We keep getting asked for KF50 vacuum tees by labs and small coating plants. They put one in a roughing or high-vacuum line and hang a gauge, a valve or a second line on the side port. I'd like our own: three equal ports, a straight run with a branch at 90°. Plan on 2,000 a year.

All three ports have to take standard KF50 centring rings and clamps to ISO 2861: 75 mm flange diameter, 3 mm rim, 15° back, recess 52.2 mm across and 2.5 mm deep. Customers supply the rings, seals and clamps. Their pipework is drawn around 70 mm from the centre to each sealing face, so hold that within 1 mm and the branch within 1° of square. Keep at least 45 mm clear between any two ports, and stay under 0.7 kg because it often hangs on a bellows. It must work down to 1e-8 mbar, leak less than 1e-8 mbar l/s of helium, stand 3.4 bar gauge inside when someone purges the line, and take a 150 °C bake. People lean on gauges, so allow for 250 N sideways at any port. The gases are dry, with no wet halogens. Nothing inside may trap gas or washing water, and the outside should wipe clean with isopropanol.

We're an ordinary vacuum hardware shop: sawing, CNC turning and milling, sheet cutting and bending, a small press, welding, polishing, cleaning and leak testing. Foundries, forges, tube formers, platers and stockholders are all within reach.

---

**1. What loads the tee**

The ports are fixed by ISO 2861 and the 70 mm dimension. What remains open is the body between them and how it joins the ports.

Vacuum is a light load. With 1 bar outside, the hoop stress in a 53 × 1.5 mm tube is 0.1 × 51.5 / (2 × 1.5) = 1.7 MPa. The harder case is a 3.4 bar purge while someone leans on a gauge with 250 N. That force acts 70 mm from the centre of the tee, where the branch opening has weakened the run. A flange neck also carries the clamp's squeeze, and a force at the far end of the run.

Leaks and trapped gas matter as much as strength, so every joint must be fused through, with no closed gap behind it.

**2. Tube body, 53 × 1.5 mm**

A casting could give the whole shape at once, but its pores leak and give off gas. Drawn or welded tube has a dense, smooth wall, so the body is made of tube.

- **Bore.** DN50 tube, 53 mm outside with a 1.5 mm wall, has a 50 mm bore. Tube of 50.8 × 1.5 mm would also pass the 45 mm limit, at 47.8 mm. Molecular flow goes with the cube of the bore, so the DN50 tube passes about 14% more. A 50 mm bore still leaves a 1.1 mm step under the 52.2 mm recess, before its edge is broken.
- **Wall.** A 3 mm wall on the same bore, flange necks included, would add about 0.32 kg and bring the tee to 0.88 kg, over the limit. At 1.5 mm, a long tube buckles at about 2 × 193,000 / 0.91 × (1.5 / 51.5)³ = 10 MPa, or 100 bar, against the 1 bar it sees.
- **Material.** 304 stainless steel is weldable, bakeable and sound in dry gas without a coating. All the pieces use it, and the filler is its matching grade, ER308L.

**3. Getting the branch into the run**

There are three ways to join two equal tubes at a right angle.

- **Pulled collar.** The run's wall is drawn outwards and the branch is butt welded to it. The weld is a plain circle, 167 mm long. It needs a punch and die for this size and a trim afterwards, which is a lot of tooling for one tee at 2,000 a year.
- **Saddle cut.** The stub is shaped to sit on the outside of the run. With equal diameters, its end at each side would slope 8.8 mm along the tube across a 1.5 mm wall. That is a feather edge, which burns away under the torch.
- **Mitre.** The run gets a 90° vee notch down to its axis, and the stub gets two 45° mitres. The two walls then meet edge to edge, inside and out.

The mitre wins. Its contact faces are 1.5 mm wide at the tips and 2.1 mm at the crotches, so the weld has a full edge everywhere. The joint plane halves the corner, which puts the root straight ahead of the torch. The price is a seam of 202 mm, a fifth longer than the collar's, guided by hand and fed with filler.

The stub's two tips stop 0.3 mm short of the notch's root. The stub therefore seats on its flanks and not on its points, and the weld fuses the gap shut. Outside, the filler is dressed to a 3 mm radius in both crotches, so that a cloth reaches the corner. The blend ends 4 mm from the run's axis, where the two surfaces run almost smoothly into each other.

**4. A flange with its own neck**

The simple flange is a ring with a socket for the tube. It puts the weld at the flange's root, where the clamp's twist bends the wall, and the overlap leaves a crevice that traps gas. Instead, each flange carries a neck of the tube's own section, 53 × 1.5 mm, butt welded to the tube.

The flange is 12 mm long. The weld lies 9.5 mm from the recess floor, which keeps its heat away from the fitted surfaces. A 1.5 mm radius joins the cone to the neck and leaves 4.9 mm of straight neck beyond it. A 0.4 mm chamfer leads the centring ring into the recess, and the rim edges are broken by 0.2 mm.

With 12 mm of each 70 mm leg in the flange, the run tube is 116 mm long and the branch ends 58 mm from the run's axis.

**5. Making the pieces**

- **Flange, 6,000 a year.** CNC turned from hollow bar, which saves boring out the core. The first chucking makes the neck, cone, rim and bore. The second grips the straight neck and cuts the sealing face and recess together, so they run true to each other. The face is fine turned, with its marks running round the circle and never across the seal.
- **Run tube.** Sawn 1 mm long at each end, then notched with a 90° cutter. The notch is cut away from the tube's own seam. The ends are faced only after the branch is welded on, because a weld on one side bows the tube. A 1° tilt across 53 mm is 0.9 mm, which the stock covers.
- **Branch tube.** Sawn from the same stock, faced to length, and mitred on both sides with the same kind of cutter.
- **Bought.** Only the filler rod.

**6. Order of assembly**

1. Deburr and degrease the five pieces.
2. Hold the run straight in a fixture, seat the branch on the notch's flanks, purge with argon and TIG weld all round.
3. Dress the crotches outside and the weld root inside, while all three ends are open.
4. Face both run ends, located from the branch.
5. Centre each flange on a mandrel, purge, and weld its neck right through without filler.
6. Polish the seams flush and the outside bright. Polish the sealing faces only in circles.
7. Remove heat tint, passivate, wash, dry, check the faces, leak test and cap.

**7. Check against the brief**

- **KF50 ports:** met. 75 mm flange, 3 mm rim, 15° back, recess 52.2 × 2.5 mm.
- **70 mm to each face, within 1 mm:** nominal 70 mm, to be tested. The run ends are faced after the branch weld, but the branch end is not, and all three neck welds still shrink. That shrinkage must be measured on trial welds and added to the tube lengths.
- **Branch within 1° of square:** to be tested. Facing squares the run's ends but does not straighten a bowed tube. At 1° of bow, a port's centre moves about 1 mm sideways. A run that bows further must be straightened before its ends are faced.
- **45 mm clear:** met, at 50 mm less the tube's tolerance. That leaves 2.5 mm all round for any weld root.
- **Under 0.7 kg:** met. About 71 cm³ × 7.9 g/cm³ = 0.56 kg.
- **1e-8 mbar and helium leak below 1e-8 mbar l/s:** to be tested on the finished tee. The hand-guided branch seam is the likeliest place for a leak.
- **3.4 bar inside:** met for the tube and branch seam. Hoop stress is 0.34 × 51.5 / (2 × 1.5) = 5.8 MPa. An unreinforced tee of this section has a stress factor of about 6, which gives 35 MPa against 123 MPa allowed. The flange necks, which the clamps bend as well, are to be tested. The customer needs overpressure centring rings, which hold the O-ring from outside.
- **250 N sideways:** to be tested. At the branch, 250 × 70 / 3,039 mm³ = 5.8 MPa; times 6 is 35 MPa, or 70 MPa with the purge pressure. The flange neck is worse, at an estimated 100 MPa with a hand-tight clamp. Beyond this load the clamp joint is likely to open before the steel yields. Before release, the neck and the clamp's grip must be tested with the squeeze, 3.4 bar and 250 N at the far port acting together.
- **150 °C bake:** met by the steel, as 304 serves to above 400 °C in dry gas; the customer's seals set the limit.
- **No trapped gas or water:** met by the layout, provided every seam is fused through. There are no blind holes or overlaps.
- **Wipes clean:** met, with polished steel, flush neck seams and blended crotches.
- **2,000 a year:** not costed. Batch turning, milling and welding need no forming dies; hand welding time is the trade-off, and stays open until a first batch has been timed and costed.

design.py (build123d, millimetres) builds the pieces and their assembly, and ends with product, the parts list, where each made piece names the folder of its shop programs. Its other words: joins: how the copies of a body hold; order: each copy with the way it comes from, and how far; part_of: the larger machine; yearly: how many are made in a year; spec: the ratings, loads, sizes and flows of such a product.

FILE: design.py
"""Equal vacuum tee with three KF50 flanges, TIG welded from 304 stainless steel and polished."""
from math import radians, tan

from build123d import *


# Body, of DN50 tube. The tubes' origin is where their axes cross; the branch points to -Y.
LEG = 70  # centre to sealing face, standard for a metric KF50 tee
TUBE_D = 53
WALL = 1.5
BORE_D = TUBE_D - 2 * WALL

# The branch is a mitred stub, in place of a collar pulled from the run
SEAM_ANGLE = 90  # each flank halves a corner, so that the walls meet edge to edge inside and out
EAR_GAP = 0.3  # under the stub's two tips, so that it seats on the flanks; the weld fuses it shut
CROTCH_R = 3  # the weld is dressed to this blend
CROTCH_END = 4  # from the run's axis, where the blend has faded out

# KF50 flange, ISO 2861: the recess takes the centring ring, the face its O-ring, the back the clamp.
FLANGE_D = 75
RIM_T = 3
BACK_ANGLE = 15
RECESS_D = 52.2
RECESS_DEPTH = 2.5
LEAD_IN = 0.4
EDGE_BREAK = 0.2
NECK_R = 1.5  # blends the back into the weld neck
FLANGE_L = 12  # the neck keeps the weld clear of the recess and of the clamp's twist

TUBE_END = LEG - FLANGE_L
BORE_END = LEG - RECESS_DEPTH
BACK_RISE = (FLANGE_D - TUBE_D) / 2 * tan(radians(BACK_ANGLE))

CENTRE = Vector(0, 0, FLANGE_D / 2)
PORTS = {"Flange-1": Vector(-1, 0, 0), "Flange-2": Vector(1, 0, 0), "Flange-3": Vector(0, -1, 0)}
TUBES = ("Run tube-1", "Branch tube-1")
MATERIAL = "stainless steel 304"
FINISH = "polished stainless steel"  # mirror outside, but satin in the bores
RATED_BAR = 3.4  # inside, with overpressure rings on the seals


def circles(builder, diameter):
    """The round edges of one diameter, lowest first."""
    edges = builder.edges().filter_by(GeomType.CIRCLE)
    return edges.filter_by(lambda edge: abs(2 * edge.radius - diameter) < 0.01).sort_by(Axis.Z)


def make_flange():
    """Weld-neck flange about Z, with its sealing face on z = 0."""
    with BuildPart() as flange:
        with BuildSketch(Plane.XZ):
            Polygon(
                (RECESS_D / 2, 0), (FLANGE_D / 2, 0),
                (FLANGE_D / 2, RIM_T), (TUBE_D / 2, RIM_T + BACK_RISE),
                (TUBE_D / 2, FLANGE_L), (BORE_D / 2, FLANGE_L),
                (BORE_D / 2, RECESS_DEPTH), (RECESS_D / 2, RECESS_DEPTH),
                align=None,
            )
        revolve(axis=Axis.Z)
        fillet(circles(flange, TUBE_D)[0], NECK_R)
        chamfer(circles(flange, RECESS_D)[0], LEAD_IN)
        chamfer(circles(flange, FLANGE_D), EDGE_BREAK)
        chamfer(circles(flange, BORE_D)[0], EDGE_BREAK)
    return flange.part


def seam_vee():
    """The branch's share of the body, seen from above."""
    half_width = LEG * tan(radians(SEAM_ANGLE / 2))
    with BuildSketch() as vee:
        Polygon((0, 0), (-half_width, -LEG), (half_width, -LEG), align=None)
    return vee.sketch


def make_run_tube():
    """Straight tube along X, notched for the branch."""
    with BuildPart() as run:
        with BuildSketch(Plane.YZ):
            Circle(TUBE_D / 2)
            Circle(BORE_D / 2, mode=Mode.SUBTRACT)
        extrude(amount=TUBE_END, both=True)
        extrude(seam_vee(), amount=TUBE_D, both=True, mode=Mode.SUBTRACT)
    return run.part


def make_branch_tube():
    """Plain stub along -Y, mitred on both sides to fit the notch."""
    with BuildPart() as branch:
        with BuildSketch(Plane.XZ.offset(EAR_GAP)):
            Circle(TUBE_D / 2)
            Circle(BORE_D / 2, mode=Mode.SUBTRACT)
        extrude(amount=TUBE_END - EAR_GAP)
        extrude(seam_vee(), amount=TUBE_D, both=True, mode=Mode.INTERSECT)
    return branch.part


def make_weld_fillet():
    """The filler metal in the crotch on +X, as it lies after welding and dressing."""
    with BuildPart() as weld:
        with BuildSketch(Plane.YZ, Plane.XZ):
            Circle(TUBE_D / 2)
        extrude(amount=TUBE_END)
        split(bisect_by=Plane.XZ.offset(CROTCH_END))
        split(bisect_by=Plane.YZ)
        tubes = weld.part
        fillet(weld.edges().filter_by(GeomType.ELLIPSE), CROTCH_R)
        add(tubes, mode=Mode.SUBTRACT)
    return weld.part


if __name__ == "__main__":
    flange, weld_fillet = make_flange(), make_weld_fillet()
    assembly = Compound(children=[
        Location(CENTRE) * make_run_tube(),  # Run tube-1
        Location(CENTRE) * make_branch_tube(),  # Branch tube-1
        *[Location(CENTRE, (0, angle, 0)) * weld_fillet for angle in (0, 180)],  # Weld fillet
        *[Location(Plane(CENTRE + way * LEG, z_dir=-way)) * flange for way in PORTS.values()],  # Flange
    ])

product = {
    "name": "KF50 vacuum tee",
    "yearly": 2000,
    "part_of": "vacuum line",
    "pieces": {
        "Run tube": {"folder": "run_tube", "material": MATERIAL, "finish": FINISH},
        "Branch tube": {"folder": "branch_tube", "material": MATERIAL, "finish": FINISH},
        "Flange": {"folder": "flange", "material": MATERIAL, "finish": FINISH},
        # Bought as rod and drawn as deposited; 308L is the filler grade of 304.
        "Weld fillet": {"bought": "TIG filler metal ER308L", "material": MATERIAL, "finish": FINISH, "grams": 0.5},
    },
    "joins": [
        # Purged TIG weld all round, fully penetrated; its root is dressed through the tubes before the flanges go on.
        ["Branch tube-1", "Run tube-1", "weld"],
        *[[f"Weld fillet-{n}", tube, "weld"] for n in (1, 2) for tube in TUBES],
        # TIG butt welds on a purged mandrel, fused right through without filler and polished flush.
        ["Flange-1", "Run tube-1", "weld"],
        ["Flange-2", "Run tube-1", "weld"],
        ["Flange-3", "Branch tube-1", "weld"],
    ],
    "order": [
        {"put": ["Run tube-1"]},
        {"put": ["Branch tube-1"], "from": [0, -1, 0], "travel": 40},
        {"put": ["Weld fillet-1"], "from": [1, -1, 0], "travel": 40},
        {"put": ["Weld fillet-2"], "from": [-1, -1, 0], "travel": 40},
        *[{"put": [name], "from": way, "travel": 20} for name, way in PORTS.items()],
    ],
    "spec": {
        "size": [2 * LEG, LEG + FLANGE_D / 2, FLANGE_D],
        "grams": 560,
        "mates": [[name, "KF50 flange", CENTRE + way * LEG, way] for name, way in PORTS.items()],
        "vacuum": [*TUBES, *PORTS],
        "mbar": 1e-8,
        "bake_c": 150,
        "bar": RATED_BAR,
        # The rated overpressure; in use the atmosphere presses from outside with 1 bar.
        "loads": [{"in": name, "bar": RATED_BAR} for name in TUBES],
        "flows": [
            {"of": "vacuum", "bar": -1, "bore": BORE_D,
             "in": CENTRE + PORTS["Flange-1"] * BORE_END, "out": CENTRE + PORTS[name] * BORE_END}
            for name in ("Flange-2", "Flange-3")
        ],
    },
}
